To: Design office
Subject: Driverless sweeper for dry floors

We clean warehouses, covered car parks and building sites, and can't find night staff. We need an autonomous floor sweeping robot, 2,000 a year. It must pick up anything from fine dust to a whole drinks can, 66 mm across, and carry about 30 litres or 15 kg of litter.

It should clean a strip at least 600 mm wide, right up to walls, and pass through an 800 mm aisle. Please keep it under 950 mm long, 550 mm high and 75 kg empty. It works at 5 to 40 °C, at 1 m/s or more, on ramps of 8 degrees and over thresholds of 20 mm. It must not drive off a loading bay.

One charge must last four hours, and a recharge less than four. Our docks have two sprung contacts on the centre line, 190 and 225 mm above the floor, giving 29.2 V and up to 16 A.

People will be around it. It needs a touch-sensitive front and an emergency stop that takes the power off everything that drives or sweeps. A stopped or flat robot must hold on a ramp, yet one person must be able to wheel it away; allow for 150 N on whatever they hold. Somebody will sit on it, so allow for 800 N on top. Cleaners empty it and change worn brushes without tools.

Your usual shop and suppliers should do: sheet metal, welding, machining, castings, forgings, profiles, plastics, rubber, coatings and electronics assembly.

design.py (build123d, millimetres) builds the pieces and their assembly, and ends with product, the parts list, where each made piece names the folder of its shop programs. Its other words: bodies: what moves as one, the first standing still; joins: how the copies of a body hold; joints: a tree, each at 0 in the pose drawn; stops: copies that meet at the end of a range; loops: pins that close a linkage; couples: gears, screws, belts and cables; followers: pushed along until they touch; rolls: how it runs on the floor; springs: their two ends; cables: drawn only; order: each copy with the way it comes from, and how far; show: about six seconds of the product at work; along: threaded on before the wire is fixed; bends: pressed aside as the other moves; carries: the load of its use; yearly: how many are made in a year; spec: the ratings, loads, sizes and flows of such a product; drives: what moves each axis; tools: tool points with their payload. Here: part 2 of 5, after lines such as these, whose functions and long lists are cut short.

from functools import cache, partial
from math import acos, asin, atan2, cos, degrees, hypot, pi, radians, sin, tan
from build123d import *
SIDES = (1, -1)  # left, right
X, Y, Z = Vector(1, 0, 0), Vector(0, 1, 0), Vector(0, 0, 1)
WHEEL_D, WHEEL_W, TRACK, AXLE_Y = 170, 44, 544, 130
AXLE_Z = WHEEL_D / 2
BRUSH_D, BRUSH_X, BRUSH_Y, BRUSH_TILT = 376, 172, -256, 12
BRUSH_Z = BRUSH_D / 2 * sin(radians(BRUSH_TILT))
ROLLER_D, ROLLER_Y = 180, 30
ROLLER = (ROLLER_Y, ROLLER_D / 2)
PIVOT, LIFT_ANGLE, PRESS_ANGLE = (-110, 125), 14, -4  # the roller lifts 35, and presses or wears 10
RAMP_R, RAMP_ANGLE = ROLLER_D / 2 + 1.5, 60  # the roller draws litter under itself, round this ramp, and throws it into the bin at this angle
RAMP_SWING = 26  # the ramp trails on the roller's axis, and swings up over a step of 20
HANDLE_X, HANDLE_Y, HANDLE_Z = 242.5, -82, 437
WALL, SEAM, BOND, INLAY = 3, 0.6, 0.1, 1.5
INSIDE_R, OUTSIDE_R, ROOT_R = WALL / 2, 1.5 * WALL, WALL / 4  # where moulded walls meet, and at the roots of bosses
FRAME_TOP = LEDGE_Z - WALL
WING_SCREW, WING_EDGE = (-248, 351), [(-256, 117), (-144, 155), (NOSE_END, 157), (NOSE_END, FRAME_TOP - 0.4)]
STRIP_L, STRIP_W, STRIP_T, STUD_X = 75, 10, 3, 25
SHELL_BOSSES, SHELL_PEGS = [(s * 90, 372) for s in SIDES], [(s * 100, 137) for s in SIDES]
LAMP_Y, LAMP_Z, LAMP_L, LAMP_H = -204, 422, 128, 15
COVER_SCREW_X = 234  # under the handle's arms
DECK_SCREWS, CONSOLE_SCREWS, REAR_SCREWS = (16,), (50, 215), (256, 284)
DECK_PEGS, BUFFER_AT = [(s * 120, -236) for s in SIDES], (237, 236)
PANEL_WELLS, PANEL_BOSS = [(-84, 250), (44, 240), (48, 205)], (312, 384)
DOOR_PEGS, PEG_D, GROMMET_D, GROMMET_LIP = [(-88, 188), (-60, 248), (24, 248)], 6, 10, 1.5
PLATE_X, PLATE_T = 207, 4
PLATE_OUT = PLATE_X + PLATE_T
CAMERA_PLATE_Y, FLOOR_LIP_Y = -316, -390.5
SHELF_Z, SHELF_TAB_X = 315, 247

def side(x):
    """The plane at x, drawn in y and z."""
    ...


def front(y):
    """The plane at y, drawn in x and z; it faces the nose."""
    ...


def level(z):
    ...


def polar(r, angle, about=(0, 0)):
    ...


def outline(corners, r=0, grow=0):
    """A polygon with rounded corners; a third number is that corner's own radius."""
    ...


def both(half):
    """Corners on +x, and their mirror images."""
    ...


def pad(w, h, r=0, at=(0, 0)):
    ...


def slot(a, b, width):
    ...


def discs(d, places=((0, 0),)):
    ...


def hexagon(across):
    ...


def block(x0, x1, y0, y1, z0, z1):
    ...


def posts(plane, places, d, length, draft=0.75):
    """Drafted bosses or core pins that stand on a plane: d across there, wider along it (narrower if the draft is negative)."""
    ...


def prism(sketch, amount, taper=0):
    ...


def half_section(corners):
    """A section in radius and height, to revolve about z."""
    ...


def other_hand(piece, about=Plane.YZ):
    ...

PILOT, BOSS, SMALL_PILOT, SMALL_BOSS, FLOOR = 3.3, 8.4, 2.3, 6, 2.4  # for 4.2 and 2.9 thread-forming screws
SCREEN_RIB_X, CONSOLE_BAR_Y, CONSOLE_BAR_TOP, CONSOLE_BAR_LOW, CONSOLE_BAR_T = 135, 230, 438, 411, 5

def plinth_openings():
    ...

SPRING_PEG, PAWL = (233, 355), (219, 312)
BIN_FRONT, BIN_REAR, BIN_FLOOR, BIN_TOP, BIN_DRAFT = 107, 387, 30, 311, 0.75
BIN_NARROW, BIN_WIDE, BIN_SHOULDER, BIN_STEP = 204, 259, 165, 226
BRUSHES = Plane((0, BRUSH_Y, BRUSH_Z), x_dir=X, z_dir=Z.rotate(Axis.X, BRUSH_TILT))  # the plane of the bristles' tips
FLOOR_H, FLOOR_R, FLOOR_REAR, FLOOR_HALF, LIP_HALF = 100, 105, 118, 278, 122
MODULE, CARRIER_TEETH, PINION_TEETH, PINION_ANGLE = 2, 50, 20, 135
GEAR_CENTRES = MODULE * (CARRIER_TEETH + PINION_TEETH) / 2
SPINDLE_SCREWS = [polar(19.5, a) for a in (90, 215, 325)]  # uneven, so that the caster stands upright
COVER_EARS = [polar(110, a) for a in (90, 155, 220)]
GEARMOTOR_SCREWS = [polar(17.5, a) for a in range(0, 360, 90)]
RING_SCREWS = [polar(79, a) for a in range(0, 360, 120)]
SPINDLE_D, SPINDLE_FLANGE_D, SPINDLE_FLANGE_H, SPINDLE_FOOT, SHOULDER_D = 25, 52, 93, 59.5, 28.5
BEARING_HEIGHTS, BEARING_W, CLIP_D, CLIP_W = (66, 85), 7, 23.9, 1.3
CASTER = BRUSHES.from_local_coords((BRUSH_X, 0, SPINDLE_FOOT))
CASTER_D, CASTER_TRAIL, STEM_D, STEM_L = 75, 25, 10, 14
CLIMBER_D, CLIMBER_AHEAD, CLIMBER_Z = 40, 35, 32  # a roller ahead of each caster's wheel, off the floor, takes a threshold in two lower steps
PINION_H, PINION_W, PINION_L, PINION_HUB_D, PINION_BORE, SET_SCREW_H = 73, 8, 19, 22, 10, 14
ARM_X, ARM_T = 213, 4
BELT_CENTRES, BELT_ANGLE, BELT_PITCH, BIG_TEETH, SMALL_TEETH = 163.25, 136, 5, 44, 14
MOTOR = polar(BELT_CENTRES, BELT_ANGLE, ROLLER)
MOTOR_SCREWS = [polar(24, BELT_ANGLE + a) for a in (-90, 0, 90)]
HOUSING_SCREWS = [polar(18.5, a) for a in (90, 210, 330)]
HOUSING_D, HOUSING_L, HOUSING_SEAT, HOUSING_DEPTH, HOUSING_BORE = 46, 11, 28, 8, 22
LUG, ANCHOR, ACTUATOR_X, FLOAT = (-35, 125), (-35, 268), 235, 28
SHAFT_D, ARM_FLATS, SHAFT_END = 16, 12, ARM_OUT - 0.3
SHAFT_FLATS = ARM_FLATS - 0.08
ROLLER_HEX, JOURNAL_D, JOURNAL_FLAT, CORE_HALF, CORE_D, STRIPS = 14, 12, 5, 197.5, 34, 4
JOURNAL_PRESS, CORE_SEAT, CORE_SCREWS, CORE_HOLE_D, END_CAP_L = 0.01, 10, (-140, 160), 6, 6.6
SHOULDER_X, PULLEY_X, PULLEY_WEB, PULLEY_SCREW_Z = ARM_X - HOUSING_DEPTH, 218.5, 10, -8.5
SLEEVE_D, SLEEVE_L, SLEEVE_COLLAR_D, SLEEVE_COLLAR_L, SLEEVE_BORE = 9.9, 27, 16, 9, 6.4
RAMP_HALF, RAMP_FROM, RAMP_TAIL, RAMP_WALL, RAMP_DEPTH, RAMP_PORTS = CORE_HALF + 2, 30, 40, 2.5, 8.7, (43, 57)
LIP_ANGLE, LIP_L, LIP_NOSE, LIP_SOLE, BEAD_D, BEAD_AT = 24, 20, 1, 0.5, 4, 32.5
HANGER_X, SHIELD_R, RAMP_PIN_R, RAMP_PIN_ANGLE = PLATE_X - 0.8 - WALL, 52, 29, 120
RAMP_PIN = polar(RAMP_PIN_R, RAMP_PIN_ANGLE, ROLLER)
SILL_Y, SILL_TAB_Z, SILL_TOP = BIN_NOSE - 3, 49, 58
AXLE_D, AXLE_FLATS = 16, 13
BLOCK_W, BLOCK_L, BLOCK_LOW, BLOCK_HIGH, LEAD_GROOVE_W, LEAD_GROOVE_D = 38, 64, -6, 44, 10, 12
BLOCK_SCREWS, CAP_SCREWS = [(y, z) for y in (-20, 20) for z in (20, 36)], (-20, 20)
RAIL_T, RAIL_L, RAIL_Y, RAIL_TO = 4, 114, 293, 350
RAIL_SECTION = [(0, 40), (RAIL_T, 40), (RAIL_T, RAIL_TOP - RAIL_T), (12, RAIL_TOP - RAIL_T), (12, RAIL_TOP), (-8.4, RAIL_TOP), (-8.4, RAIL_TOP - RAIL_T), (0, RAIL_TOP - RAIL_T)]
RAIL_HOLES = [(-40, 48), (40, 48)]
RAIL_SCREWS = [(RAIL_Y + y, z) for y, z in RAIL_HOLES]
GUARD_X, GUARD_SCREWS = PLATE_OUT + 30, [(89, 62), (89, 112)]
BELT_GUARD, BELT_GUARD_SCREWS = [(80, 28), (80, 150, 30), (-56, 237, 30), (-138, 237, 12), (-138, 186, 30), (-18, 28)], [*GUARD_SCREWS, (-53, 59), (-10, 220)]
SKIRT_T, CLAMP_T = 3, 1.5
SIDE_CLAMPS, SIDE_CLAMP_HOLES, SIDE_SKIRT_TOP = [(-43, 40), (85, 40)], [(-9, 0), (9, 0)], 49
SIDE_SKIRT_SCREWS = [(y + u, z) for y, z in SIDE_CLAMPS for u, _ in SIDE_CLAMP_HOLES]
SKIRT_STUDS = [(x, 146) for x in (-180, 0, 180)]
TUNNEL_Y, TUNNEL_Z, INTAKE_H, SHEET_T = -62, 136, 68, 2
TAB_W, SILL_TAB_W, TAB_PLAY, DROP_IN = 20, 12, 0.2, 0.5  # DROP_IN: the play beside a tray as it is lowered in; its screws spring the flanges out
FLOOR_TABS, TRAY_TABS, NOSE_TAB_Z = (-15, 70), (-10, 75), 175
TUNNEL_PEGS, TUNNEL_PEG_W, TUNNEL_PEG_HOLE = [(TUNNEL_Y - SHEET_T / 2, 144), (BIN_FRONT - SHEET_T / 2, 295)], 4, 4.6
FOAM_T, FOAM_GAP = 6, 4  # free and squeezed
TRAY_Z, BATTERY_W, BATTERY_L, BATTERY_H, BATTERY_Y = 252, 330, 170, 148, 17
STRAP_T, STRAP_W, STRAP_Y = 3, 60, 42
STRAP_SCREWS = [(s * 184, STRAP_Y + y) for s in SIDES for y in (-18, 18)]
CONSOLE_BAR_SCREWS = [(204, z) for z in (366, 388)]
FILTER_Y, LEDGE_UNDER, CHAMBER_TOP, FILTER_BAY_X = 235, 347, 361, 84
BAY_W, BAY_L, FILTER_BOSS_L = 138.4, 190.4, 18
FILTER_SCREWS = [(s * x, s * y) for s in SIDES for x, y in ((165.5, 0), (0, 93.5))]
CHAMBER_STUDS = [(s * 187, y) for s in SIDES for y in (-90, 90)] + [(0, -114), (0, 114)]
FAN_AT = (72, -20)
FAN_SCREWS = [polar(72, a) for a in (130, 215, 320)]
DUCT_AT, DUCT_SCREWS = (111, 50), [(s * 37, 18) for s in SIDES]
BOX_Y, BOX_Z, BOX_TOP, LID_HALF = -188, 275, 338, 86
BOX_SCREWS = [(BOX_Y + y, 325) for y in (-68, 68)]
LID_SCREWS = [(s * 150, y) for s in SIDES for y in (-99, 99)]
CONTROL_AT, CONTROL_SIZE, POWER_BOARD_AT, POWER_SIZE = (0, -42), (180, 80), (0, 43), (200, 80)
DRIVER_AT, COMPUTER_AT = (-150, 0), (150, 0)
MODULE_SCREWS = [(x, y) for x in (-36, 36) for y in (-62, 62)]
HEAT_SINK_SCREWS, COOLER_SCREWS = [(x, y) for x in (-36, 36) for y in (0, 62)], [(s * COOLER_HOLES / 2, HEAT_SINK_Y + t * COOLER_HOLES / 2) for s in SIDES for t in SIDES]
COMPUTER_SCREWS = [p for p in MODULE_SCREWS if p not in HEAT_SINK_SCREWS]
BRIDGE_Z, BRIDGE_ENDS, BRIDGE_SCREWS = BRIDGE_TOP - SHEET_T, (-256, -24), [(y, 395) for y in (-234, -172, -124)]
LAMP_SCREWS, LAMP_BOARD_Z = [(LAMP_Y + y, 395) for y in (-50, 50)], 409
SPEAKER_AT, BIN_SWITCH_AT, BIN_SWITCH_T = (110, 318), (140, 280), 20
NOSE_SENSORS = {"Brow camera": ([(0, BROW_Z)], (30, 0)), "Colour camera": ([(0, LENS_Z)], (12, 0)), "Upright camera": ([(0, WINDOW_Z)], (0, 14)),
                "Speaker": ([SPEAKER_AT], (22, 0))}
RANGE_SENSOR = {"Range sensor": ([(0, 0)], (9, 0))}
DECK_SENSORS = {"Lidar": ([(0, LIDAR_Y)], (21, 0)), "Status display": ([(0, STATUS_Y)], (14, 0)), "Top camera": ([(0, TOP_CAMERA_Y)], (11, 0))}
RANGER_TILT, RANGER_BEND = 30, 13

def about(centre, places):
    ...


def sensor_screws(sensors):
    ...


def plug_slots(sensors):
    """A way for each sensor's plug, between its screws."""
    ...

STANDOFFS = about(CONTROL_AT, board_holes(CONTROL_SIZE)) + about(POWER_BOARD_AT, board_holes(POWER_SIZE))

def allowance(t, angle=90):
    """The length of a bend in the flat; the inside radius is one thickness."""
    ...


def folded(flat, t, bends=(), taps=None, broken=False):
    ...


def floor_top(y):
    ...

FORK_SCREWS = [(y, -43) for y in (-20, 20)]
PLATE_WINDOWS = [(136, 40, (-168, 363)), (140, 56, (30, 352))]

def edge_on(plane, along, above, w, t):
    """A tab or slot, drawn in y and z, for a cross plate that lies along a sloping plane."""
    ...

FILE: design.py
def side_plate_blank(hand):
    """Tabs and slots locate every cross plate for welding; the filter shelf lies in the corner under the tail."""
    nose_y, bend, shelf = CAMERA_PLATE_Y + SHEET_T, FRAME_TOP - 2 * PLATE_T, SHELF_Z + SHEET_T

    def flange(x):
        return bend + allowance(PLATE_T) + x - PLATE_OUT - PLATE_T

    with BuildSketch() as flat:
        add(outline([(nose_y, floor_top(nose_y)), (-158, floor_top(-158)), (-135, 104, 8), (-60, 100, 4), (-60, 32, 4), (0, 32, 4), (0, 153, 26), (62, 153, 26), (62, 32, 4),
                     (200, 32), (RAIL_TO, 38, 8), (RAIL_TO, 58, 4), (220, 58, 6), (220, 112, 10), (158, 174, 10), (158, shelf), (295, shelf), (295, flange(242), 3),
                     (-54, flange(242), 3), (-54, bend - 3, 2), (-272, bend - 3, 6), (nose_y, 300)]))
        add([pad(2 * SHEET_T, TAB_W, at=(nose_y, NOSE_TAB_Z)), *[edge_on(BRUSHES, y, FLOOR_H + PLATE_T, TAB_W, 2 * PLATE_T) for y in FLOOR_TABS]])
        with BuildSketch(mode=Mode.SUBTRACT):
            add([pad(TAB_W + TAB_PLAY, PLATE_T + TAB_PLAY, at=(y, TRAY_Z - PLATE_T / 2)) for y in TRAY_TABS])
            add([discs(TUNNEL_PEG_HOLE, TUNNEL_PEGS), pad(PLATE_T + TAB_PLAY, SILL_TAB_W + TAB_PLAY, at=(SILL_Y - PLATE_T / 2, SILL_TAB_Z))])
            add([discs(20, [PIVOT]), slot(*about(MOTOR, [(6, -2), (-19, 4)]), 64), discs(4.2, LAMP_SCREWS), discs(4.5, CONSOLE_BAR_SCREWS)])
            add([pad(w, h, 12, at) for w, h, at in PLATE_WINDOWS])
            if hand > 0:
                add([discs(3.4, about(BIN_SWITCH_AT, [(0, -9), (0, 9)])), discs(6.2, [ANCHOR]), slot(*about(LUG, [(0, -9), (-2, 18)]), 14)])
    covers = [(y, flange(COVER_SCREW_X)) for y in (*DECK_SCREWS, *CONSOLE_SCREWS, *REAR_SCREWS)]
    taps = {4: covers + PANEL_WELLS + RAIL_SCREWS + SIDE_SKIRT_SCREWS + BOX_SCREWS + BRIDGE_SCREWS + [WING_SCREW] + (GUARD_SCREWS if hand > 0 else BELT_GUARD_SCREWS)}
    return flat.sketch - discs(6.6, about((AXLE_Y, AXLE_Z), BLOCK_SCREWS) + about((HANDLE_Y, HANDLE_Z), FORK_SCREWS)), PLATE_T, [((0, bend), (0, 1), 90 * hand)], taps


def make_side_plate_left():
    return folded(*side_plate_blank(1), broken=True)


def make_side_plate_right():
    return folded(*side_plate_blank(-1), broken=True)


def front_floor_blank():
    """Its lip and its rounded corners stand close behind the shell, as the bumper's beam."""
    tilt, hub, angle = radians(BRUSH_TILT), (BRUSH_X, 0), 90 + BRUSH_TILT
    motor, axis_h = polar(GEAR_CENTRES, PINION_ANGLE, hub), FLOOR_H + 2 * PLATE_T
    bend = (FLOOR_LIP_Y + 2 * PLATE_T - BRUSH_Y + axis_h * sin(tilt)) / cos(tilt)

    def lip(z):
        return bend - allowance(PLATE_T, angle) - z + BRUSHES.from_local_coords((0, bend, axis_h)).Z

    with BuildSketch() as flat:
        add(outline(both([(FLOOR_HALF, -FLOOR_R, 91), (FLOOR_HALF, FLOOR_R, FLOOR_R)])))
        add([outline(both([(220, 0), (220, FLOOR_REAR, 6)])), outline(both([(LIP_HALF, lip(147), 4), (LIP_HALF, 0)]))])
        with BuildSketch(mode=Mode.SUBTRACT):
            add([pad(PLATE_T + TAB_PLAY, TAB_W + TAB_PLAY, at=at) for at in both([(PLATE_X + PLATE_T / 2, y) for y in FLOOR_TABS])])
            add([discs(6.6, both(about(hub, SPINDLE_SCREWS))), discs(26.2, both([motor])), discs(4.5, both(about(motor, GEARMOTOR_SCREWS)))])
            add(discs(GROMMET_D, [(x, lip(z)) for x, z in SHELL_PEGS]))
    return flat.sketch, PLATE_T, [((0, bend), (0, -1), angle)], {4: both(about(hub, COVER_EARS))}


def make_front_floor():
    return folded(*front_floor_blank(), broken=True)


def camera_plate_blank():
    with BuildSketch() as flat:
        add(outline(both([(PLATE_OUT, floor_top(CAMERA_PLATE_Y + SHEET_T)), (PLATE_OUT, 300), (150, 385, 20), (52, 442, 8)])))
        with BuildSketch(mode=Mode.SUBTRACT):
            add([discs(3.4, sensor_screws(NOSE_SENSORS)), *plug_slots(NOSE_SENSORS), discs(5, SHELL_BOSSES)])
            add(outline(both([(145, 150, 16), (145, 218), (200, 218), (200, 281)]), 6))  # its ears let a key reach the range sensors and the spindles
            add([pad(2 * PLATE_T + TAB_PLAY, TAB_W + TAB_PLAY, at=at) for at in both([(PLATE_OUT, NOSE_TAB_Z)])])
    return flat.sketch, SHEET_T


def make_camera_plate():
    return folded(*camera_plate_blank())


def ranger_bracket_blank():
    flat = outline(both([(13, -RANGER_BEND - 18), (13, 12)]), 3) - [discs(3.4, sensor_screws(RANGE_SENSOR)), *plug_slots(RANGE_SENSOR)]
    return flat, SHEET_T, [((0, -RANGER_BEND), (0, -1), RANGER_TILT)]


def make_ranger_bracket():
    return folded(*ranger_bracket_blank())


def tunnel_blank():
    t, legs, angles = SHEET_T, [25, 61], (45, 29)
    roof = radians(sum(angles))
    y = TUNNEL_Y + legs[1] * sin(radians(angles[0])) + 3 * t * (1 - cos(roof))
    legs.append((BIN_FRONT - y) / sin(roof))
    legs.append(SHELF_Z - TUNNEL_Z - legs[0] - legs[1] * cos(radians(angles[0])) - legs[2] * cos(roof) - 3 * t * sin(roof))
    bends, run = [], 0
    for leg, angle in zip(legs, (-angles[0], -angles[1], sum(angles))):
        bends.insert(0, ((0, run + leg), (0, 1), angle))
        run += leg + allowance(t, angle)
    length, ((_, low), (_, high)) = run + legs[3], TUNNEL_PEGS
    with BuildSketch() as flat:
        add(outline(both([(PLATE_X, 0), (PLATE_X, length)])))
        add([pad(2 * PLATE_OUT, TUNNEL_PEG_W, at=(0, y)) for y in (low - TUNNEL_Z, length + high - SHELF_Z)])
        add(discs(4, [(x, z - TUNNEL_Z) for x, z in SKIRT_STUDS]), mode=Mode.SUBTRACT)
    return flat.sketch, t, bends


def make_roller_tunnel():
    return folded(*tunnel_blank())


def sill_blank():
    """An angle behind the ramp; its foot lies 0.3 under the bin's nose."""
    bend = BIN_FLOOR - 0.3 + PLATE_T
    flat = outline(both([(PLATE_X, bend - allowance(PLATE_T) - 30), (PLATE_X, SILL_TOP)])) + pad(2 * PLATE_OUT, SILL_TAB_W, at=(0, SILL_TAB_Z))
    return flat, PLATE_T, [((0, bend), (0, -1), -90)]


def make_rear_sill():
    return folded(*sill_blank(), broken=True)


def battery_tray_blank():
    bend = BATTERY_Y - BATTERY_L / 2
    flat = outline(both([(PLATE_X, bend - 28), (PLATE_X, BIN_FRONT - SHEET_T)])) + [pad(2 * PLATE_OUT, TAB_W, at=(0, y)) for y in TRAY_TABS]
    return flat, PLATE_T, [((0, bend), (0, -1), 90)], {4: STRAP_SCREWS}


def make_battery_tray():
    return folded(*battery_tray_blank())


def hat(t, half, height, way):
    """The four bends of a hat section, and where a place on its feet lies in the flat."""
    first = half - t
    second = first + allowance(t) + height - 3 * t
    bends = [((way[0] * s * at, way[1] * s * at), (way[0] * s, way[1] * s), angle) for at, angle in ((second, 90), (first, -90)) for s in SIDES]
    return bends, lambda u: (second + allowance(t) + abs(u) - half - 2 * t) * (1 if u > 0 else -1)


def battery_strap_blank():
    bends, foot = hat(STRAP_T, BATTERY_W / 2 + 1.5, BATTERY_H + FOAM_GAP, (1, 0))
    return pad(2 * foot(194), STRAP_W, 3) - discs(5, [(foot(x), y - STRAP_Y) for x, y in STRAP_SCREWS]), STRAP_T, bends


def make_battery_strap():
    return folded(*battery_strap_blank())


def console_bar_blank():
    """On edge between the side plates, over the blower: it carries somebody who sits on the console."""
    t, bend, low = CONSOLE_BAR_T, PLATE_X - 2 * CONSOLE_BAR_T, 358

    def tab(y):
        return bend + allowance(t) + CONSOLE_BAR_Y - 2 * t - y

    flat = outline(both([(150, CONSOLE_BAR_LOW, 10), (176, low, 4), (tab(196), low, 4), (tab(196), CONSOLE_BAR_TOP, 4)]))
    return flat, t, [((s * bend, 0), (s, 0), 90) for s in SIDES], {4: both([(tab(y), z) for y, z in CONSOLE_BAR_SCREWS])}


def make_console_bar():
    return folded(*console_bar_blank())


def filter_shelf_blank():
    edge = BIN_WIDE + 3
    with BuildSketch() as flat:
        add(outline(both([(PLATE_X, BIN_FRONT - SHEET_T), (PLATE_X, 158), (edge, 158, 4), (edge, PAWL[0] - 10), (248, PAWL[0] - 10), (248, PAWL[0] + 8), (edge, PAWL[0] + 8), (edge, BIN_REAR + 3, 48)])))
        add([pad(348, 204, 8, (0, FILTER_Y)), discs(4, about((0, FILTER_Y), CHAMBER_STUDS))], mode=Mode.SUBTRACT)
    return flat.sketch, SHEET_T


def make_filter_shelf():
    return folded(*filter_shelf_blank())


def panel_bracket_blank():
    bend = SHELF_Z + 3 * SHEET_T - PANEL_BOSS[1]
    return outline(both([(12, bend - 24), (12, 10)]), 3) - discs(5), SHEET_T, [((0, bend), (0, -1), -90)]


def make_panel_bracket():
    return folded(*panel_bracket_blank())


def sensor_bridge_blank():
    """A tray, flanged all round, that carries the deck's ribs and its sensors; hands reach the plugs through its windows."""
    bend, (fore, aft), lip = PLATE_X - DROP_IN - 2 * SHEET_T, BRIDGE_ENDS, 20

    def leg(z):
        return bend + allowance(SHEET_T) + BRIDGE_Z - SHEET_T - z

    with BuildSketch() as flat:
        add(outline(both([(leg(387), fore + 2), (leg(387), -112), (leg(402), -112), (leg(402), aft - 2)]), 4))
        add(outline(both([(bend - 2, fore - lip), (bend - 2, aft + lip)]), 4))
        with BuildSketch(mode=Mode.SUBTRACT):
            add([discs(3.4, sensor_screws(DECK_SENSORS)), *plug_slots(DECK_SENSORS), discs(GROMMET_D, DECK_PEGS), discs(5, both([(leg(z), y) for y, z in BRIDGE_SCREWS]))])
            for s in SIDES:
                add([pad(134, 174, 10, (s * 117, -135)), slot((s * leg(409), LAMP_Y), (s * leg(370), LAMP_Y), 18)])
    return flat.sketch, SHEET_T, [((0, fore), (0, -1), -90), ((0, aft), (0, 1), -90), *[((s * bend, 0), (s, 0), -90) for s in SIDES]]


def make_sensor_bridge():
    return folded(*sensor_bridge_blank())


def electronics_tray_blank():
    bend = PLATE_X - DROP_IN - 2 * SHEET_T

    def wall(z):
        return bend + allowance(SHEET_T) + z - BOX_Z - 2 * SHEET_T

    with BuildSketch() as flat:
        add([pad(2 * wall(BOX_TOP), 156, 4), pad(2 * bend - 4, 216, 4)])
        with BuildSketch(mode=Mode.SUBTRACT):
            add([discs(5, both([(wall(z), y - BOX_Y) for y, z in BOX_SCREWS])), discs(5.4, LID_SCREWS), discs(4.2, STANDOFFS)])
            add(discs(3.4, about(DRIVER_AT, MODULE_SCREWS) + about(COMPUTER_AT, COMPUTER_SCREWS + HEAT_SINK_SCREWS)))
    return flat.sketch, SHEET_T, [((s * bend, 0), (s, 0), 90) for s in SIDES]


def make_electronics_tray():
    return folded(*electronics_tray_blank())


def electronics_lid_blank():
    bends, foot = hat(CLAMP_T, LID_HALF, BOX_TOP - BOX_Z - SHEET_T, (0, 1))
    with BuildSketch() as flat:
        RectangleRounded(2 * PLATE_X - 9, 2 * foot(107), 3)
        add(discs(5, [(x, foot(y)) for x, y in LID_SCREWS]), mode=Mode.SUBTRACT)
        add([pad(188, 162, 5, (s * 100, 0)) for s in SIDES], mode=Mode.SUBTRACT)  # plugs and fuses are reached through these
    return flat.sketch, CLAMP_T, bends


def make_electronics_lid():
    return folded(*electronics_lid_blank())


def arm_guard_blank():
    t, first, top = CLAMP_T, 74.5, 121
    second = first + allowance(t) + GUARD_X - PLATE_OUT - 3 * t

    def foot(y):
        return second + allowance(t) + y - first - 3 * t

    corners = [(70, 26, 4), (70, 50, 2), (foot(96), 50, 3), (foot(96), top - 2, 3), (70, top - 2, 1), (70, top + 18, 3), (14, top + 18, 3), (14, top - 2), (-4, 100, 6), (-45, 100, 6), (-45, 26, 6)]
    return outline(corners) - discs(5, [(foot(y), z) for y, z in GUARD_SCREWS]), t, [((second, 0), (1, 0), 90), ((first, 0), (1, 0), -90), ((0, top), (0, 1), -90)]


def make_arm_guard_left():
    return folded(*arm_guard_blank())


def cross_clamp_blank():
    return pad(400, 14, 2) - discs(5, [(x, 0) for x, _ in SKIRT_STUDS]), CLAMP_T


def make_cross_clamp_strip():
    return folded(*cross_clamp_blank())


def side_clamp_blank():
    return pad(32, 14, 2) - discs(5, SIDE_CLAMP_HOLES), CLAMP_T


def make_side_clamp_strip():
    return folded(*side_clamp_blank())


def charging_strip_blank():
    return pad(STRIP_L, STRIP_W, 1) - discs(4, [(s * STUD_X, 0) for s in SIDES]), STRIP_T


def make_charging_strip():
    return folded(*charging_strip_blank())


def pod_window_blank():
    return pad(90, 27, 9), INLAY


def make_pod_window():
    return folded(*pod_window_blank())


# ---------------------------------------------------------------- Die-cut rubber and foam

def front_skirt_blank():
    """It stops what the roller carries over the top; cans and bottles pass under its hem."""
    with BuildSketch() as flat:
        add(outline(both([(PLATE_X - 2, INTAKE_H), (PLATE_X - 2, 154)]), 2))
        add([slot((x, 0), (x, 125), 3.5) for x in (-150, -90, -30, 30, 90, 150)] + [discs(5, SKIRT_STUDS)], mode=Mode.SUBTRACT)
    return flat.sketch, SKIRT_T


def make_front_skirt():
    return folded(*front_skirt_blank())


def side_skirt_blank():
    return outline([(-60, 2), (104, 2), (104, SIDE_SKIRT_TOP), (-60, SIDE_SKIRT_TOP)], 2) - discs(5, SIDE_SKIRT_SCREWS), SKIRT_T


def make_side_skirt():
    return folded(*side_skirt_blank())


DECK_GASKET_T, SENSOR_SHOULDER = 3, 25  # squeezed to 2 on the shoulders of the lidar and the status display


def deck_gasket_blank():
    return pad(68, 130, 6, (0, -95)) - plinth_openings(), DECK_GASKET_T


def make_deck_gasket():
    return folded(*deck_gasket_blank())


def bin_seal_blank():
    """Its underside is faced with a slippery film, for the bin's rim slides along it."""
    edge, y = BIN_WIDE + 2, PAWL[0]
    outer = outline(both([(BIN_NARROW + 2, BIN_FRONT + 0.5), (BIN_NARROW + 2, 162), (edge, 162), (edge, y - 10), (249, y - 10), (249, y + 8), (edge, y + 8), (edge, BIN_REAR + 2, 47)]))
    return outer - outline(both([(190, 122), (190, 178), (240, 178), (240, 372, 28)]), 4), FOAM_T


def make_bin_seal():
    return folded(*bin_seal_blank())


def filter_gasket_blank():
    return pad(334, 190, 8) - pad(310, 166, 6) - discs(8.5, FILTER_SCREWS), FOAM_T


def make_filter_gasket():
    return folded(*filter_gasket_blank())


def battery_pad_blank():
    return pad(BATTERY_W - 30, STRAP_W - 4, 3), FOAM_T


def make_battery_pad():
    return folded(*battery_pad_blank())


def box_seal_blank():
    """Stuck on an end wall of the electronics tray, it shuts the open end of the lid against dust; the lid comes down over its edges."""
    return outline(both([(LID_HALF + 1, BOX_Z + SHEET_T), (LID_HALF + 1, BOX_TOP + 1, 2.5)])) - discs(9, about((-BOX_Y, 0), BOX_SCREWS)), FOAM_T


def make_box_seal():
    return folded(*box_seal_blank())


SEAL_T, SLIT_W = 1.5, 0.8


def seal_slit(at, d):
    """The ends of the slit that runs from a lead's hole. The two are half as long as the lead's plug is round, so that the plug is pushed through."""
    (x, y), length = at, 22 if d <= 4 else 28 if d <= 6 else 34
    middle = min((DRIVER_AT, COMPUTER_AT), key=lambda module: abs(module[0] - x))[0]
    way = 90 + 180 * (y > 0) if abs(x) < POWER_SIZE[0] / 2 else 180 * (x > middle)
    return at, polar(length - d / 2, way, at)


def cable_seal_blank():
    with BuildSketch() as flat:
        RectangleRounded(404, 168, 6)
        for at, d in LID_ENTRIES:
            add([discs(d + 0.5, [at]), slot(*seal_slit(at, d), SLIT_W)], mode=Mode.SUBTRACT)
    return flat.sketch, SEAL_T


def make_cable_seal():
    return folded(*cable_seal_blank())


# ---------------------------------------------------------------- Drive wheels

def double_d(d, flats):
    with BuildSketch() as sketch:
        Circle(d / 2)
        Rectangle(2 * d, flats, mode=Mode.INTERSECT)
    return sketch.sketch


def single_d(d, flat):
    """A round with one flat, this far from its middle, on +x."""
    with BuildSketch() as sketch:
        Circle(d / 2)
        split(bisect_by=side(flat), keep=Keep.BOTTOM)
    return sketch.sketch


def turned(corners):
    with BuildPart() as part:
        revolve(half_section(corners))
    return part.part


def ring(bore, d, length, z=0):
    return turned([(bore / 2, z), (d / 2, z), (d / 2, z + length), (bore / 2, z + length)])


def tapped(plane, places, d, depth, pitch):
    """Blind tapped holes that go in against the plane's normal, with their drills' run-out and point."""
    core, drilled = (d - pitch) / 2, depth + 2 * pitch
    hole = turned([(0, 0), (d / 2, 0), (d / 2, -depth), (core, -depth), (core, -drilled), (0, -drilled - core * tan(radians(20)))])
    return [plane * Pos(*p) * hole for p in places]


def make_hub_motor_stator():
    with BuildPart() as part:
        Cylinder(57, 26)
        extrude(level(19) * discs(AXLE_D), PLATE_OUT + 2 - TRACK / 2 - 19)
        add([block(-10, 10, y, y + 5, -70, PLATE_OUT + BLOCK_W + 0.2 - TRACK / 2) for y in (AXLE_FLATS / 2, -AXLE_FLATS / 2 - 5)], mode=Mode.SUBTRACT)
    return part.part


def make_hub_motor_rotor():
    bore = AXLE_D / 2 + 0.03
    return turned([(bore, -20), (70, -20), (70, 20), (bore, 20), (bore, 13.2), (18, 13.2), (18, 17), (58, 17), (58, -17), (18, -17), (18, -13.2), (bore, -13.2)])


def make_brake_release_lever():
    """It turns the brake's cam, on the axle between the block and the hub, and is cranked round the tyre"""
    reach, crank = 124, [(-20, -20.5), (50, -20.5), (60, -25), (140, -25)]
    with BuildPart() as part:
        extrude(front(0) * outline(crank + [(r, z - 2) for r, z in reversed(crank)]), 20, both=True)
        extrude(lobes([((0, 0), 15), ((reach, 0), 8)]) - discs(AXLE_D + 0.06), -30, mode=Mode.INTERSECT)
        add(Pos(reach, 0) * turned([(0, -25), (6, -25), (6, 2, 3), (0, 2)]))
    return part.part


def make_tyre():
    return turned([(70, -WHEEL_W / 2), (WHEEL_D / 2, -WHEEL_W / 2, 8), (WHEEL_D / 2, WHEEL_W / 2, 8), (70, WHEEL_W / 2)])


def make_wheel_cap():
    return turned([(66, 0), (66, 1.5), (65.6, 3.5, 1.5), (40, 7, 120), (0, 7), (0, 5), (40, 5, 118), (62.2, 2), (62, 0)])


BLOCK_TAP = 15


def make_axle_block():
    """About the axle, with the face that lies on the side plate at x = 0."""
    with BuildPart() as part:
        add(block(0, BLOCK_W, -BLOCK_L / 2, BLOCK_L / 2, BLOCK_LOW, BLOCK_HIGH))
        extrude(side(0) * pad(AXLE_D + 0.2, AXLE_FLATS), BLOCK_W, mode=Mode.SUBTRACT)
        extrude(pad(2 * LEAD_GROOVE_D, LEAD_GROOVE_W), BLOCK_HIGH, mode=Mode.SUBTRACT)  # open, as the motor's lead has its plug on
        add(tapped(Plane((0, 0, BLOCK_LOW), x_dir=X, z_dir=-Z), [(BLOCK_W / 2, y) for y in CAP_SCREWS], 6, BLOCK_TAP, 1), mode=Mode.SUBTRACT)
        add(tapped(Plane((0, 0, 0), x_dir=-Y, z_dir=-X), BLOCK_SCREWS, 6, BLOCK_TAP, 1), mode=Mode.SUBTRACT)
    return part.part


AXLE_CAP_T = 6


def axle_cap_blank():
    return pad(BLOCK_W - 2, BLOCK_L - 2, 3) - discs(6.6, [(0, y) for y in CAP_SCREWS]), AXLE_CAP_T


def make_axle_cap():
    return folded(*axle_cap_blank())


# ---------------------------------------------------------------- Side brushes and casters

BACKLASH = 0.25
TOOTH_ROOT_R, TOOTH_FOOT_R = 0.7, 0.5  # moulded teeth: between them, and where they stand on the web, under the pinion


def gear_outline(teeth, root_r=0):
    """Involute spur teeth, 20 degrees; one tooth stands on +x."""
    pitch = MODULE * teeth / 2
    base, root, tip = pitch * cos(radians(20)), pitch - 1.25 * MODULE, pitch + MODULE

    def half_width(r):
        roll = acos(min(base / r, 1))
        return degrees((pi * MODULE / 2 - BACKLASH) / (2 * pitch) + tan(radians(20)) - radians(20) - tan(roll) + roll)

    radii = [root + (tip - root) * k / 5 for k in range(6)]
    with BuildSketch() as sketch:
        with BuildLine():
            for k in range(teeth):
                middle, step = 360 * k / teeth, 360 / teeth
                rising, falling = ([polar(r, middle + s * half_width(r)) for r in radii] for s in (-1, 1))
                Spline(*rising)
                ThreePointArc(rising[-1], polar(tip, middle), falling[-1])
                Spline(*falling)
                Line(falling[0], polar(root, middle + step - half_width(root)))
        make_face()
        if root_r:
            fillet(sketch.vertices().sort_by_distance((0, 0, 0))[:2 * teeth], root_r)
    return sketch.sketch


RING_H, CARRIER_SEAT, CARRIER_BORE = 47, 36.92, 34.8


def make_brush_carrier(stock=0):
    """stock: what the mould leaves in the bearing seats."""
    (low, high), seat = BEARING_HEIGHTS, CARRIER_SEAT / 2 - stock
    with BuildPart() as part:
        revolve(half_section([(63, RING_H), (86, RING_H), (86, 50), (66, 50, INSIDE_R), (65, 72, OUTSIDE_R), (44, 72), (44, 69), (62.2, 69, INSIDE_R)]))
        extrude(level(72) * gear_outline(CARRIER_TEETH, TOOTH_ROOT_R), PINION_W)
        fillet(part.edges(Select.LAST).group_by(Axis.Z)[0], TOOTH_FOOT_R)
        revolve(half_section([(0, 69), (44.5, 69), (44.35, 77, INSIDE_R), (0, 77)]), mode=Mode.SUBTRACT)
        revolve(half_section([(0, low), (20.8, low), (21, 77, 1), (24, 77), (24, 80), (21, 80, 1), (20.8, high + BEARING_W), (0, high + BEARING_W)]))
        revolve(half_section([(0, low), (19, low), (seat, low + 0.5), (seat, low + BEARING_W), (CARRIER_BORE / 2, low + BEARING_W), (17.3, 79), (CARRIER_BORE / 2, high), (seat, high),
                              (seat, high + BEARING_W - 0.5), (19, high + BEARING_W), (0, high + BEARING_W)]), mode=Mode.SUBTRACT)  # seats for 6805 bearings
        add(posts(level(RING_H + 10), RING_SCREWS, 10, -8))
        fillet(part.edges(Select.NEW), ROOT_R)
        extrude(level(RING_H) * discs(5, RING_SCREWS), 10, mode=Mode.SUBTRACT)
    return part.part


def make_brush_pinion():
    with BuildPart() as part:
        extrude(gear_outline(PINION_TEETH), PINION_W)
        extrude(discs(PINION_HUB_D), PINION_L)
        extrude(discs(PINION_BORE), PINION_L, mode=Mode.SUBTRACT)
        extrude(side(0) * discs(5, [(0, SET_SCREW_H)]), PINION_HUB_D, mode=Mode.SUBTRACT)
    return part.part


def make_brush_spindle():
    r, clip, top = SPINDLE_D / 2, BEARING_HEIGHTS[0], BEARING_HEIGHTS[1] + BEARING_W
    foot = Plane((0, 0, SPINDLE_FOOT), x_dir=X, z_dir=-Z.rotate(Axis.X, -BRUSH_TILT))
    with BuildPart() as part:
        revolve(half_section([(0, 55), (r - 0.2, 55), (r - 0.2, clip - CLIP_W), (CLIP_D / 2, clip - CLIP_W), (CLIP_D / 2, clip), (r, clip), (r, top), (SHOULDER_D / 2, top),  # DIN 471 groove
                              (SHOULDER_D / 2, SPINDLE_FLANGE_H), (SPINDLE_FLANGE_D / 2, SPINDLE_FLANGE_H), (SPINDLE_FLANGE_D / 2, FLOOR_H), (0, FLOOR_H)]))
        split(bisect_by=foot, keep=Keep.BOTTOM)
        add(tapped(foot, [(0, 0)], STEM_D, STEM_L + 3, 1.5), mode=Mode.SUBTRACT)
        extrude(level(SPINDLE_FLANGE_H) * discs(6, SPINDLE_SCREWS), 8, mode=Mode.SUBTRACT)
    return part.part


SPACER_BORE, SPACER_D, SPACER_L = SPINDLE_D + 0.2, 28, BEARING_HEIGHTS[1] - BEARING_HEIGHTS[0] - BEARING_W - 0.1


def make_bearing_spacer():
    return ring(SPACER_BORE, SPACER_D, SPACER_L)


def make_brush_ring():
    with BuildPart() as part:
        revolve(half_section([(112, 35), (112, 37), (111.5, 41, 4), (102, RING_H, 8), (68, RING_H), (68, 44), (101, 44), (108.6, 39.2), (109, 35)]))
        extrude(level(40) * discs(5, RING_SCREWS), 8, mode=Mode.SUBTRACT)
    return part.part


TUFTS = 66
TUFT_ROOT, TUFT_L, TUFT_SLOPE = (96, 30), 96, 48  # the lower row when free


def tuft_tip(azimuth):
    """Radius and height of a lower tuft's tip. The floor bends it up over the front 185 degrees, out to 32 beyond the body's side."""
    (r, h), tilt = TUFT_ROOT, radians(BRUSH_TILT)
    rise = sin(radians(azimuth)) * sin(tilt)
    root_z = BRUSH_Z + h * cos(tilt) + r * rise
    on_floor = degrees(atan2(rise, cos(tilt)) + asin(root_z / (TUFT_L * hypot(rise, cos(tilt)))))
    return polar(TUFT_L, -min(TUFT_SLOPE, on_floor), TUFT_ROOT)


def make_side_bristles():
    def section(r, z, w, h):
        return side(r) * outline([(-w / 2, z + h / 2), (0, z), (w / 2, z + h / 2), (0, z + h)])

    with BuildPart() as tuft:
        loft([section(101, 31.5, 8, 6), section(BRUSH_D / 2 - 0.2, 0, 17, 2)], ruled=True)
    with BuildPart() as part:
        revolve(half_section([(95, 30), (104, 30), (104, 41), (100, 44), (68, 44), (68, 41), (95, 41)]))
        extrude(level(40) * discs(5, RING_SCREWS), 8, mode=Mode.SUBTRACT)
        with PolarLocations(0, TUFTS):
            add(tuft.part)
        azimuths = [360 * (k + 0.5) / TUFTS for k in range(TUFTS)]
        add([loft([section(*TUFT_ROOT, 6, 5), section(*tuft_tip(a), 13, 3)], ruled=True, mode=Mode.PRIVATE).rotate(Axis.Z, a) for a in azimuths])
    return part.part


def make_hub_cover():
    with BuildPart() as part:
        revolve(half_section([(0, 49), (91, 49), (103, FLOOR_H - 2), (103, FLOOR_H), (0, FLOOR_H)]))
        for x, y in COVER_EARS:
            extrude(level(FLOOR_H) * slot((0.9 * x, 0.9 * y), (x, y), 13), -WALL)
        revolve(half_section([(0, 49), (88.4, 49), (100.4, FLOOR_H), (0, FLOOR_H)]), mode=Mode.SUBTRACT)
        extrude(level(FLOOR_H) * discs(5, COVER_EARS), -WALL, mode=Mode.SUBTRACT)
    return part.part


def motor_case(d, length, pilot_d, shaft_d, screws, waist=0):
    """A round motor behind its flange at z = 0; the shaft leaves toward -z."""
    with BuildPart() as part:
        extrude(discs(d), length)
        chamfer(part.edges().group_by(Axis.Z)[-1], 2)
        add(ring(d - 2, d + 2, 2, waist), mode=Mode.SUBTRACT)
        extrude(discs(pilot_d), -2)
        extrude(level(-2) * discs(shaft_d + 0.06), 22, mode=Mode.SUBTRACT)
        extrude(level(11.9) * discs(21), 20.2, mode=Mode.SUBTRACT)
        extrude(discs(4, screws), 9, mode=Mode.SUBTRACT)
    return part.part


def motor_shaft(d, length, flat_from):
    with BuildPart() as part:
        extrude(level(12) * discs(20), 20)
        extrude(level(12) * discs(d), -12 - length)
        add(block(d / 2 - 1, d, -d, d, -length, -flat_from), mode=Mode.SUBTRACT)
    return part.part


GEARMOTOR_L, ROLLER_MOTOR_L = 98, 115


def make_brush_gearmotor():
    return motor_case(44, GEARMOTOR_L, 26, PINION_BORE, GEARMOTOR_SCREWS, 38)


def make_brush_gearmotor_shaft():
    return motor_shaft(PINION_BORE, 29, 8)


def make_caster_stem():
    with BuildPart() as part:
        revolve(half_section([(0, STEM_L), (STEM_D / 2, STEM_L), (STEM_D / 2, -5), (23, -5), (23, -10), (7, -10), (7, -16.2), (12, -16.2), (12, -18), (0, -18)]))
        extrude(hexagon(19), -5)
    return part.part


def make_caster_fork():
    axle, nose_axle = (CASTER_TRAIL, CASTER_D / 2 - CASTER.Z), (-CLIMBER_AHEAD, CLIMBER_Z - CASTER.Z)
    with BuildPart() as part:
        add(ring(14.1, 50, 6, -16.05))
        for x in (-16.5, 14):
            extrude(side(x) * outline([(-18, -15), (nose_axle[0] - 12, nose_axle[1] - 8, 6), (axle[0] + 12, axle[1] - 9, 6), (18, -15)]), 2.5)
        extrude(side(0) * discs(8, [axle, nose_axle]), 19, both=True)
    return part.part


def make_caster_wheel():
    r = CASTER_D / 2
    return turned([(4.04, -13.8), (10, -13.8), (10, -6), (27, -6), (27, -12.5), (r, -12.5, 5), (r, 12.5, 5), (27, 12.5), (27, 6), (10, 6), (10, 13.8), (4.04, 13.8)])


def make_caster_climbing_roller():
    r = CLIMBER_D / 2
    return turned([(4.04, -13.8), (10, -13.8), (10, -12.5), (r, -12.5, 2), (r, 12.5, 2), (10, 12.5), (10, 13.8), (4.04, 13.8)])


# ---------------------------------------------------------------- Roller and its lift

def lobes(circles):
    """The outline that a band takes round circles (centre, radius), given counter-clockwise."""
    with BuildSketch() as sketch:
        corners = []
        for (a, ra), (b, rb) in zip(circles, [*circles[1:], circles[0]]):
            out = degrees(atan2(b[1] - a[1], b[0] - a[0]) - acos((ra - rb) / hypot(b[0] - a[0], b[1] - a[1])))
            corners.append((polar(ra, out, a), polar(rb, out, b), out))
        with BuildLine():
            for k, (start, end, out) in enumerate(corners):
                (centre, r), (_, before, last) = circles[k], corners[k - 1]
                ThreePointArc(before, polar(r, last + (out - last) % 360 / 2, centre), start)
                Line(start, end)
        make_face()
    return sketch.sketch


def shaft_hole():
    """Broached. The flats clock the arms; the end screws clamp them on the shaft's shoulders, and hold 11 N m against the 2 that they carry."""
    return double_d(SHAFT_D + 0.04, ARM_FLATS)

def arm_outline(third, r):
    with BuildSketch() as flat:
        add(lobes([(PIVOT, 17), (ROLLER, 26), (third, r)]))
        add([Pos(*PIVOT) * double_d(SHAFT_D - 0.6, SHAFT_FLATS - 0.6), discs(HOUSING_BORE - 2, [ROLLER])], mode=Mode.SUBTRACT)
    return flat.sketch


def drive_arm_blank():
    slots = [slot(polar(-2, BELT_ANGLE, at), polar(2, BELT_ANGLE, at), w) for at, w in [(MOTOR, 30), *((p, 4.5) for p in about(MOTOR, MOTOR_SCREWS))]]
    return arm_outline(MOTOR, 35) - slots, ARM_T


def idler_arm_blank():
    return arm_outline(LUG, 15) - discs(6.2, [LUG]), ARM_T


SINK_D = 9.2


def arm(blank, hand):
    with BuildPart() as part:
        add(folded(*blank))
        extrude(Pos(*PIVOT) * shaft_hole(), ARM_T, mode=Mode.SUBTRACT)
        extrude(discs(4, [RAMP_PIN]), ARM_T, mode=Mode.SUBTRACT)
        with Locations(*[Plane((*p, ARM_T * (hand > 0)), z_dir=Z * hand) for p in about(ROLLER, HOUSING_SCREWS)]):
            CounterSinkHole(2.25, SINK_D / 2, counter_sink_angle=90)
    return part.part


def make_drive_arm():
    return arm(drive_arm_blank(), -1)


def make_idler_arm():
    return arm(idler_arm_blank(), 1)


END_TAP = 14


def make_cross_shaft():
    with BuildPart() as part:
        Cylinder(SHAFT_D / 2, 2 * SHAFT_END)
        chamfer(part.edges().filter_by(GeomType.CIRCLE), 0.5)
        for s in SIDES:
            extrude(level(s * ARM_X) * (pad(20, 20) - pad(20, SHAFT_FLATS)), s * ARM_T, mode=Mode.SUBTRACT)
            add(tapped(Plane((0, 0, s * SHAFT_END), z_dir=Z * s), [(0, 0)], 6, END_TAP, 1), mode=Mode.SUBTRACT)
    return part.part


def make_pivot_bush():
    """A slip fit in the side plate; the arm shuts its flange in. The corner's round lies in a relief, clear of the hole's edge."""
    r = SHAFT_D / 2 + 0.1
    return turned([(r, -5), (9.5, -5), (9.86, -PLATE_T), (9.91, 0.6, 0.8), (12.2, 0), (14, 0), (14, 1.7), (r, 1.7)])


ROLLER_SHAFT_END, FLAT_FROM = PULLEY_X + PULLEY_WEB - 0.3, PULLEY_X - 1
PULLEY_SPACER_BORE, PULLEY_SPACER_D, PULLEY_SPACER_L = JOURNAL_D + 0.5, 16, PULLEY_X - ARM_X


def make_roller_shaft():
    """Along z, with the pulley's end at -z."""
    with BuildPart() as part:
        extrude(hexagon(ROLLER_HEX), SHOULDER_X, both=True)
        extrude(level(ARM_X) * discs(JOURNAL_D + JOURNAL_PRESS), -ARM_X - ROLLER_SHAFT_END)  # m5 for the 6001 bearings
        chamfer(part.edges().group_by(Axis.Z)[0] + part.edges().group_by(Axis.Z)[-1], 0.5)
        add(block(JOURNAL_FLAT, 10, -10, 10, -ROLLER_SHAFT_END, -FLAT_FROM), mode=Mode.SUBTRACT)
        add(tapped(Plane((0, 0, -ROLLER_SHAFT_END), z_dir=-Z), [(0, 0)], 6, END_TAP, 1), mode=Mode.SUBTRACT)
        extrude(front(0) * discs(5, [(0, s * z) for s in SIDES for z in CORE_SCREWS]), ROLLER_HEX, both=True, mode=Mode.SUBTRACT)
    return part.part


def make_pulley_spacer():
    """The pulley's screw clamps the bearing's inner ring through it."""
    return ring(PULLEY_SPACER_BORE, PULLEY_SPACER_D, PULLEY_SPACER_L)


def core_section():
    """One half of the roller. Its ribs and sunk screws leave 67.5 to the ramp, so that cans pass; the halves come off the shaft through the bin's bay."""
    r = CORE_D / 2
    with BuildSketch() as sketch:
        Circle(r)
        with PolarLocations(0, STRIPS, 180 / STRIPS):
            add(outline([(r - 2, -5.5), (r + 7, -4.5), (r + 7, 4.5), (r - 2, 5.5)]))
            add(outline([(r + 0.2, -3.5), (r + 7.2, -2.3), (r + 7.2, 2.3), (r + 0.2, 3.5)]), mode=Mode.SUBTRACT)
        with BuildSketch(mode=Mode.SUBTRACT) as hollows:
            add(discs(CORE_D - 5) - discs(21) - pad(16, CORE_D))
            fillet(hollows.vertices().filter_by(lambda v: abs(v.Y) > 1), 1.5)
        add([hexagon(ROLLER_HEX), pad(11, 10, 0.4, (0, CORE_SEAT + 5)), pad(80, 80, at=(0, -39.7))], mode=Mode.SUBTRACT)
    return sketch.sketch


def make_roller_core():
    """Two thumb screws hold each half. Its holes and the gaps beyond its end caps let it grow with heat on the steel shaft."""
    with BuildPart() as part:
        extrude(core_section(), CORE_HALF, both=True)
        extrude(front(0) * discs(CORE_HOLE_D, [(0, z) for z in CORE_SCREWS]), -CORE_D, mode=Mode.SUBTRACT)
    return part.part


def make_strip_brush():
    r, tufts = CORE_D / 2, 16
    pitch = 2 * (CORE_HALF - 0.2) / tufts
    with BuildPart() as part:
        extrude(outline([(r + 0.25, -3.4), (r + 7.5, -2.15), (r + 7.5, 2.15), (r + 0.25, 3.4)]), CORE_HALF - 0.2, both=True)
        with BuildSketch(*[level(pitch * (k - tufts / 2) + 1) for k in range(tufts)]):
            Polygon((r + 7.4, -1.5), (ROLLER_D / 2 - 0.2, -5), (ROLLER_D / 2 - 0.2, 5), (r + 7.4, 1.5), align=None)
        extrude(amount=pitch - 2)
    return part.part


def make_roller_end_cap():
    """Shuts the strips in; its hub runs in the housing's bore and keeps threads out of the bearing. Its nose stops on the inner ring before its flange meets the housing."""
    with BuildPart() as part:
        revolve(half_section([(0, 0), (CORE_D / 2 + 8, 0), (CORE_D / 2 + 8, 3), (10.5, 3), (10.4, 6), (8.5, END_CAP_L), (0, END_CAP_L)]))
        extrude(hexagon(ROLLER_HEX + 0.2), END_CAP_L, taper=-0.6, mode=Mode.SUBTRACT)
    return part.part


def make_bearing_housing():
    """Its open face at z = 0; the seat is H7 for a 6001 bearing."""
    seat = HOUSING_SEAT / 2
    with BuildPart() as part:
        revolve(half_section([(seat + 0.5, 0), (HOUSING_D / 2, 0), (HOUSING_D / 2, -HOUSING_L), (HOUSING_BORE / 2, -HOUSING_L), (HOUSING_BORE / 2, -HOUSING_DEPTH), (seat, -HOUSING_DEPTH), (seat, -0.5)]))
        extrude(discs(4, HOUSING_SCREWS), -HOUSING_L, mode=Mode.SUBTRACT)
    return part.part


def on_ramp(angle, depth=0):
    """A place under the ramp's face, about the roller's axis, by its angle behind the plumb line."""
    return polar(RAMP_R + depth, angle - 90)


RAMP_SCREWS, BEAD = [on_ramp(a, RAMP_DEPTH - BOSS / 2) for a in RAMP_PORTS], on_ramp(BEAD_AT, RAMP_DEPTH / 2)


def lip_bead(play=0):
    return discs(BEAD_D + play, [BEAD]) + slot(BEAD, polar(-6, RAMP_FROM, BEAD), 2.2 + play)


def ramp_section():
    """It follows the bristles' tips, and then points over the bin's weir; a groove takes the lip, and two open ports the screws."""
    with BuildSketch() as sketch:
        add(discs(2 * (RAMP_R + RAMP_WALL)) - discs(2 * RAMP_R))
        add(outline([(0, 0), on_ramp(RAMP_FROM, 20), on_ramp(RAMP_ANGLE, 20)]), mode=Mode.INTERSECT)
        face, back = on_ramp(RAMP_ANGLE), on_ramp(RAMP_ANGLE, RAMP_WALL)
        add(outline([face, back, *[(*polar(RAMP_TAIL, RAMP_ANGLE, p), 1) for p in (back, face)]]))
        add(outline([on_ramp(RAMP_FROM, 1), (*on_ramp(RAMP_FROM, RAMP_DEPTH), 1), (*on_ramp(BEAD_AT + 2.5, RAMP_DEPTH), 4), on_ramp(BEAD_AT + 2.5, 1)]))
        add(discs(BOSS, RAMP_SCREWS))
        add([lip_bead(0.2), discs(3.4, RAMP_SCREWS), *[slot(p, on_ramp(a, 12), 1.7) for p, a in zip(RAMP_SCREWS, RAMP_PORTS)]], mode=Mode.SUBTRACT)
    return sketch.sketch


def make_ramp():
    with BuildPart() as part:
        extrude(ramp_section(), RAMP_HALF, both=True)
    return part.part


def lip_section():
    """A hollow wedge. Its sole rises to the nose like a ski, so that a joint in the floor lifts it."""
    root, heel, sole = on_ramp(RAMP_FROM), on_ramp(RAMP_FROM, RAMP_DEPTH), LIP_SOLE - ROLLER_D / 2
    y, z = polar(-LIP_L, LIP_ANGLE, root)
    with BuildSketch() as sketch:
        add([outline([root, (y, z, 0.4), (y, z - LIP_NOSE, 0.4), (y + 7, sole, 10), (y + 14, sole, 10), heel]), lip_bead()])
        add(outline([(y, z), (y + 14, sole), heel, root], grow=-2.3), mode=Mode.SUBTRACT)
    return sketch.sketch


def make_ramp_lip():
    with BuildPart() as part:
        extrude(lip_section(), RAMP_HALF, both=True)
    return part.part


def hanger_dish(inner=0, outer=WALL):
    """Turned about the roller's axis: flat beside the side plate, and set in further out, to leave room for the screws' heads."""
    face = [(0, HANGER_X), (SHIELD_R + 0.5, HANGER_X), (SHIELD_R + 8, RAMP_HALF), (2 * RAMP_R, RAMP_HALF)]
    return side(0) * turned([(r, x + inner) for r, x in face] + [(r, x + outer) for r, x in reversed(face)])


def hanger_shield(grow=0):
    return lobes([((0, 0), SHIELD_R + grow), (polar(30, 78), 46 + grow)])


@cache
def make_ramp_hanger_left():
    """It turns on a bearing housing and covers the side plate's slot; a pin of the arm runs in its curved slot."""
    with BuildPart() as part:
        extrude(side(RAMP_HALF) * lobes([((0, 0), SHIELD_R - 8), (BEAD, 4), *[(p, 6) for p in RAMP_SCREWS]]), 10)
        add(hanger_dish(), mode=Mode.INTERSECT)
        extrude(side(HANGER_X) * hanger_shield(), WALL)
        with BuildSketch(side(HANGER_X)):
            Circle(HOUSING_D / 2 + 0.2)
            SlotArc(Edge.make_circle(RAMP_PIN_R, start_angle=RAMP_PIN_ANGLE - RAMP_SWING, end_angle=RAMP_PIN_ANGLE), STOP_SLOT_W)
        extrude(amount=WALL, mode=Mode.SUBTRACT)
        extrude(side(RAMP_HALF) * discs(4.6, RAMP_SCREWS), WALL, mode=Mode.SUBTRACT)
    return part.part


def make_ramp_hanger_right():
    return other_hand(make_ramp_hanger_left())


def pulley_radius(teeth):
    return teeth * BELT_PITCH / (2 * pi) - 0.57  # HTD 5M


def pulley_outline(teeth):
    with BuildSketch() as sketch:
        Circle(pulley_radius(teeth))
        with PolarLocations(pulley_radius(teeth) - 0.6, teeth):
            Circle(1.5, mode=Mode.SUBTRACT)
    return sketch.sketch


def make_roller_pulley():
    with BuildPart() as part:
        extrude(pulley_outline(BIG_TEETH), -17)
        extrude(level(-PULLEY_WEB) * discs(56), -8, mode=Mode.SUBTRACT)
        extrude(single_d(JOURNAL_D + 0.03, JOURNAL_FLAT + 0.01), -17, mode=Mode.SUBTRACT)
    return part.part


def make_motor_pulley():
    with BuildPart() as part:
        extrude(pulley_outline(SMALL_TEETH), -17)
        for z in (0.5, -16.5):
            extrude(level(z) * discs(27), -1)
        extrude(level(0.5) * discs(8.02), -18, mode=Mode.SUBTRACT)
        extrude(side(0) * discs(4, [(0, PULLEY_SCREW_Z)]), 14, mode=Mode.SUBTRACT)
    return part.part


def make_belt():
    def band(out):
        return lobes([(ROLLER, pulley_radius(BIG_TEETH) + out), (MOTOR, pulley_radius(SMALL_TEETH) + out)])

    return prism(band(1.8) - band(0.02), -15)


def belt_guard_body(depth=0):
    with BuildPart() as part:
        extrude(side(-PLATE_OUT) * outline(BELT_GUARD, 8, -depth), PLATE_OUT + depth - GUARD_X - CLAMP_T, taper=1.5)
        fillet(part.edges().group_by(Axis.X)[0], 4.5 - depth)
    return part.part


def belt_guard_notches():
    """The rim stands 7.2 off the side plate where the arm and the side skirt pass under it."""
    shapes = [outline([(-160, 70), (-57, 70), (-57, 260), (-160, 260)]), outline([(-70, 0), (110, 0), (110, SIDE_SKIRT_TOP + 1), (-70, SIDE_SKIRT_TOP + 1)])]
    return [prism(side(-PLATE_OUT) * shape, -7.2, 3) for shape in shapes]


def make_arm_guard_right():
    """A cup over both pulleys and the whole belt, at every height of the roller."""
    ears = [slot(at, polar(11, way, at), 13) for at, way in zip(BELT_GUARD_SCREWS, (180, 180, 37, 237))]
    with BuildPart() as part:
        add(belt_guard_body())
        add(belt_guard_notches(), mode=Mode.SUBTRACT)
        with BuildSketch(side(-PLATE_OUT)):
            add(ears)
            add(discs(5, BELT_GUARD_SCREWS), mode=Mode.SUBTRACT)
        extrude(amount=-WALL)
        add(belt_guard_body(WALL), mode=Mode.SUBTRACT)
    return part.part


def make_roller_motor():
    return motor_case(57, ROLLER_MOTOR_L, 25, 8, MOTOR_SCREWS, 84)


def make_roller_motor_shaft():
    return motor_shaft(8, 23, 5)


def make_lift_actuator():
    """About its upper eye; the rod runs down."""
    with BuildPart() as part:
        extrude(level(-12) * slot((0, 0), (0, 36), 34), -24)
        extrude(level(-36) * discs(28), -50)
        extrude(level(-36) * discs(31, [(0, 36)]), -56)
        extrude(side(-14.75) * slot((0, 0), (0, -12), 18), 17.5)
        extrude(side(-20) * discs(10), 40, mode=Mode.SUBTRACT)
        extrude(level(-40) * discs(16.1), -70, mode=Mode.SUBTRACT)
        extrude(level(-40) * discs(22.1), -33.4, mode=Mode.SUBTRACT)
    return part.part


def make_lift_actuator_rod():
    """The roller hangs at the bottom of the slotted eye, and is free to ride up over a hump or a can."""
    with BuildPart() as part:
        extrude(discs(16), 80)
        extrude(level(78.8) * discs(22), 6)
        extrude(side(-8.75) * slot((0, 0), (0, FLOAT), 20), 17.5)
        extrude(side(-20) * slot((0, 0), (0, FLOAT), 10), 40, mode=Mode.SUBTRACT)
    return part.part


def make_actuator_sleeve():
    r = SLEEVE_D / 2
    return turned([(SLEEVE_BORE / 2, 0), (SLEEVE_COLLAR_D / 2, 0), (SLEEVE_COLLAR_D / 2, SLEEVE_COLLAR_L), (r, SLEEVE_COLLAR_L), (r, SLEEVE_L - 0.5), (r - 0.5, SLEEVE_L), (SLEEVE_BORE / 2, SLEEVE_L)])


# ---------------------------------------------------------------- Filter and fan

def make_bin_rail():
    with BuildPart() as part:
        extrude(front(0) * outline(RAIL_SECTION), RAIL_L / 2, both=True)
        extrude(side(0) * discs(5, RAIL_HOLES), RAIL_T, mode=Mode.SUBTRACT)
    return part.part


CHAMBER_Z = SHELF_Z + SHEET_T
FILTER_TOP = LEDGE_UNDER - FOAM_GAP


def chamber_body(depth=0):
    """Two steps on a flange, each rounded at its foot and at its top."""
    with BuildPart() as part:
        extrude(level(CHAMBER_Z - depth) * pad(390, 244, 10), WALL)
        for w, h, top in ((357, 213, LEDGE_UNDER + WALL), (317, 173, CHAMBER_TOP)):
            extrude(level(CHAMBER_Z + 1 - depth) * pad(w - 2 * depth, h - 2 * depth, 10 - depth), top - CHAMBER_Z - 1, taper=1)
            fillet(part.edges(Select.NEW), INSIDE_R + depth)
            fillet(part.edges().group_by(Axis.Z)[-1], OUTSIDE_R - depth)
    return part.part


def make_air_chamber():
    tops = about(FAN_AT, FAN_SCREWS) + about(DUCT_AT, DUCT_SCREWS)
    with BuildPart() as part:
        add(chamber_body())
        extrude(level(CHAMBER_Z) * discs(5, CHAMBER_STUDS), WALL, mode=Mode.SUBTRACT)
        add(chamber_body(WALL), mode=Mode.SUBTRACT)
        add(posts(level(LEDGE_UNDER + 13), FILTER_SCREWS, 9.5, -11) + posts(level(CHAMBER_TOP - 13), tops, BOSS, 11))
        fillet(part.edges(Select.NEW), ROOT_R)
        extrude(level(LEDGE_UNDER) * discs(5, FILTER_SCREWS), 10.5, mode=Mode.SUBTRACT)
        extrude(level(CHAMBER_TOP) * discs(PILOT, tops), -11, mode=Mode.SUBTRACT)
        with BuildSketch(level(CHAMBER_TOP)):  # the fan's inlet, barred against fingers
            with Locations(FAN_AT):
                Circle(46)
                with GridLocations(10, 0, 8, 1):
                    Rectangle(2.5, 100, mode=Mode.SUBTRACT)
        extrude(amount=-WALL, mode=Mode.SUBTRACT)
    return part.part


def make_filter_frame():
    """Its top at z = 0, with two bays; four stops set the gasket's squeeze, and bosses bring the thumb screws' heads out below the bays."""
    with BuildPart() as part:
        extrude(pad(344, 200, 6), -WALL)
        add(posts(level(FOAM_GAP), FILTER_SCREWS, 8, -FOAM_GAP - 1) + posts(level(-WALL - FILTER_BOSS_L), FILTER_SCREWS, 9, FILTER_BOSS_L + 1))
        fillet(part.edges(Select.NEW), ROOT_R)
        for at in both([(FILTER_BAY_X, 0)]):
            extrude(pad(144, 196, 5, at), -25, taper=1)
            fillet(part.edges(Select.NEW), INSIDE_R)
            extrude(level(-WALL) * pad(BAY_W, BAY_L, 2.5, at), -23, taper=-0.5, mode=Mode.SUBTRACT)
            fillet(part.edges(Select.LAST).group_by(Axis.Z)[-1], INSIDE_R)
            extrude(pad(128, 160, 8, at), -WALL, mode=Mode.SUBTRACT)
        add(posts(level(FOAM_GAP), FILTER_SCREWS, 4.5, -30, 0.55), mode=Mode.SUBTRACT)
    return part.part


def make_filter_pleats():
    """Potted caps shut the ends of the pleats, and the pack is bonded into its bay all round."""
    folds, width, length, depth, cap = 46, BAY_W - 2 * BOND, BAY_L - 2 * BOND, 19, 4
    edge = [(width * (k / folds - 0.5), depth * (k % 2 - 1)) for k in range(folds + 1)]
    with BuildPart() as part:
        extrude(pad(width, length, 2.5), -depth - 3)
        fillet(part.edges().group_by(Axis.Z)[-1], INSIDE_R)
        extrude(pad(2 * width, length - 2 * cap), -depth - 3, mode=Mode.SUBTRACT)
        extrude(front(0) * outline(edge + [(x, z - 3) for x, z in reversed(edge)]), length / 2 - cap, both=True)
    return part.part


FAN_H = 48
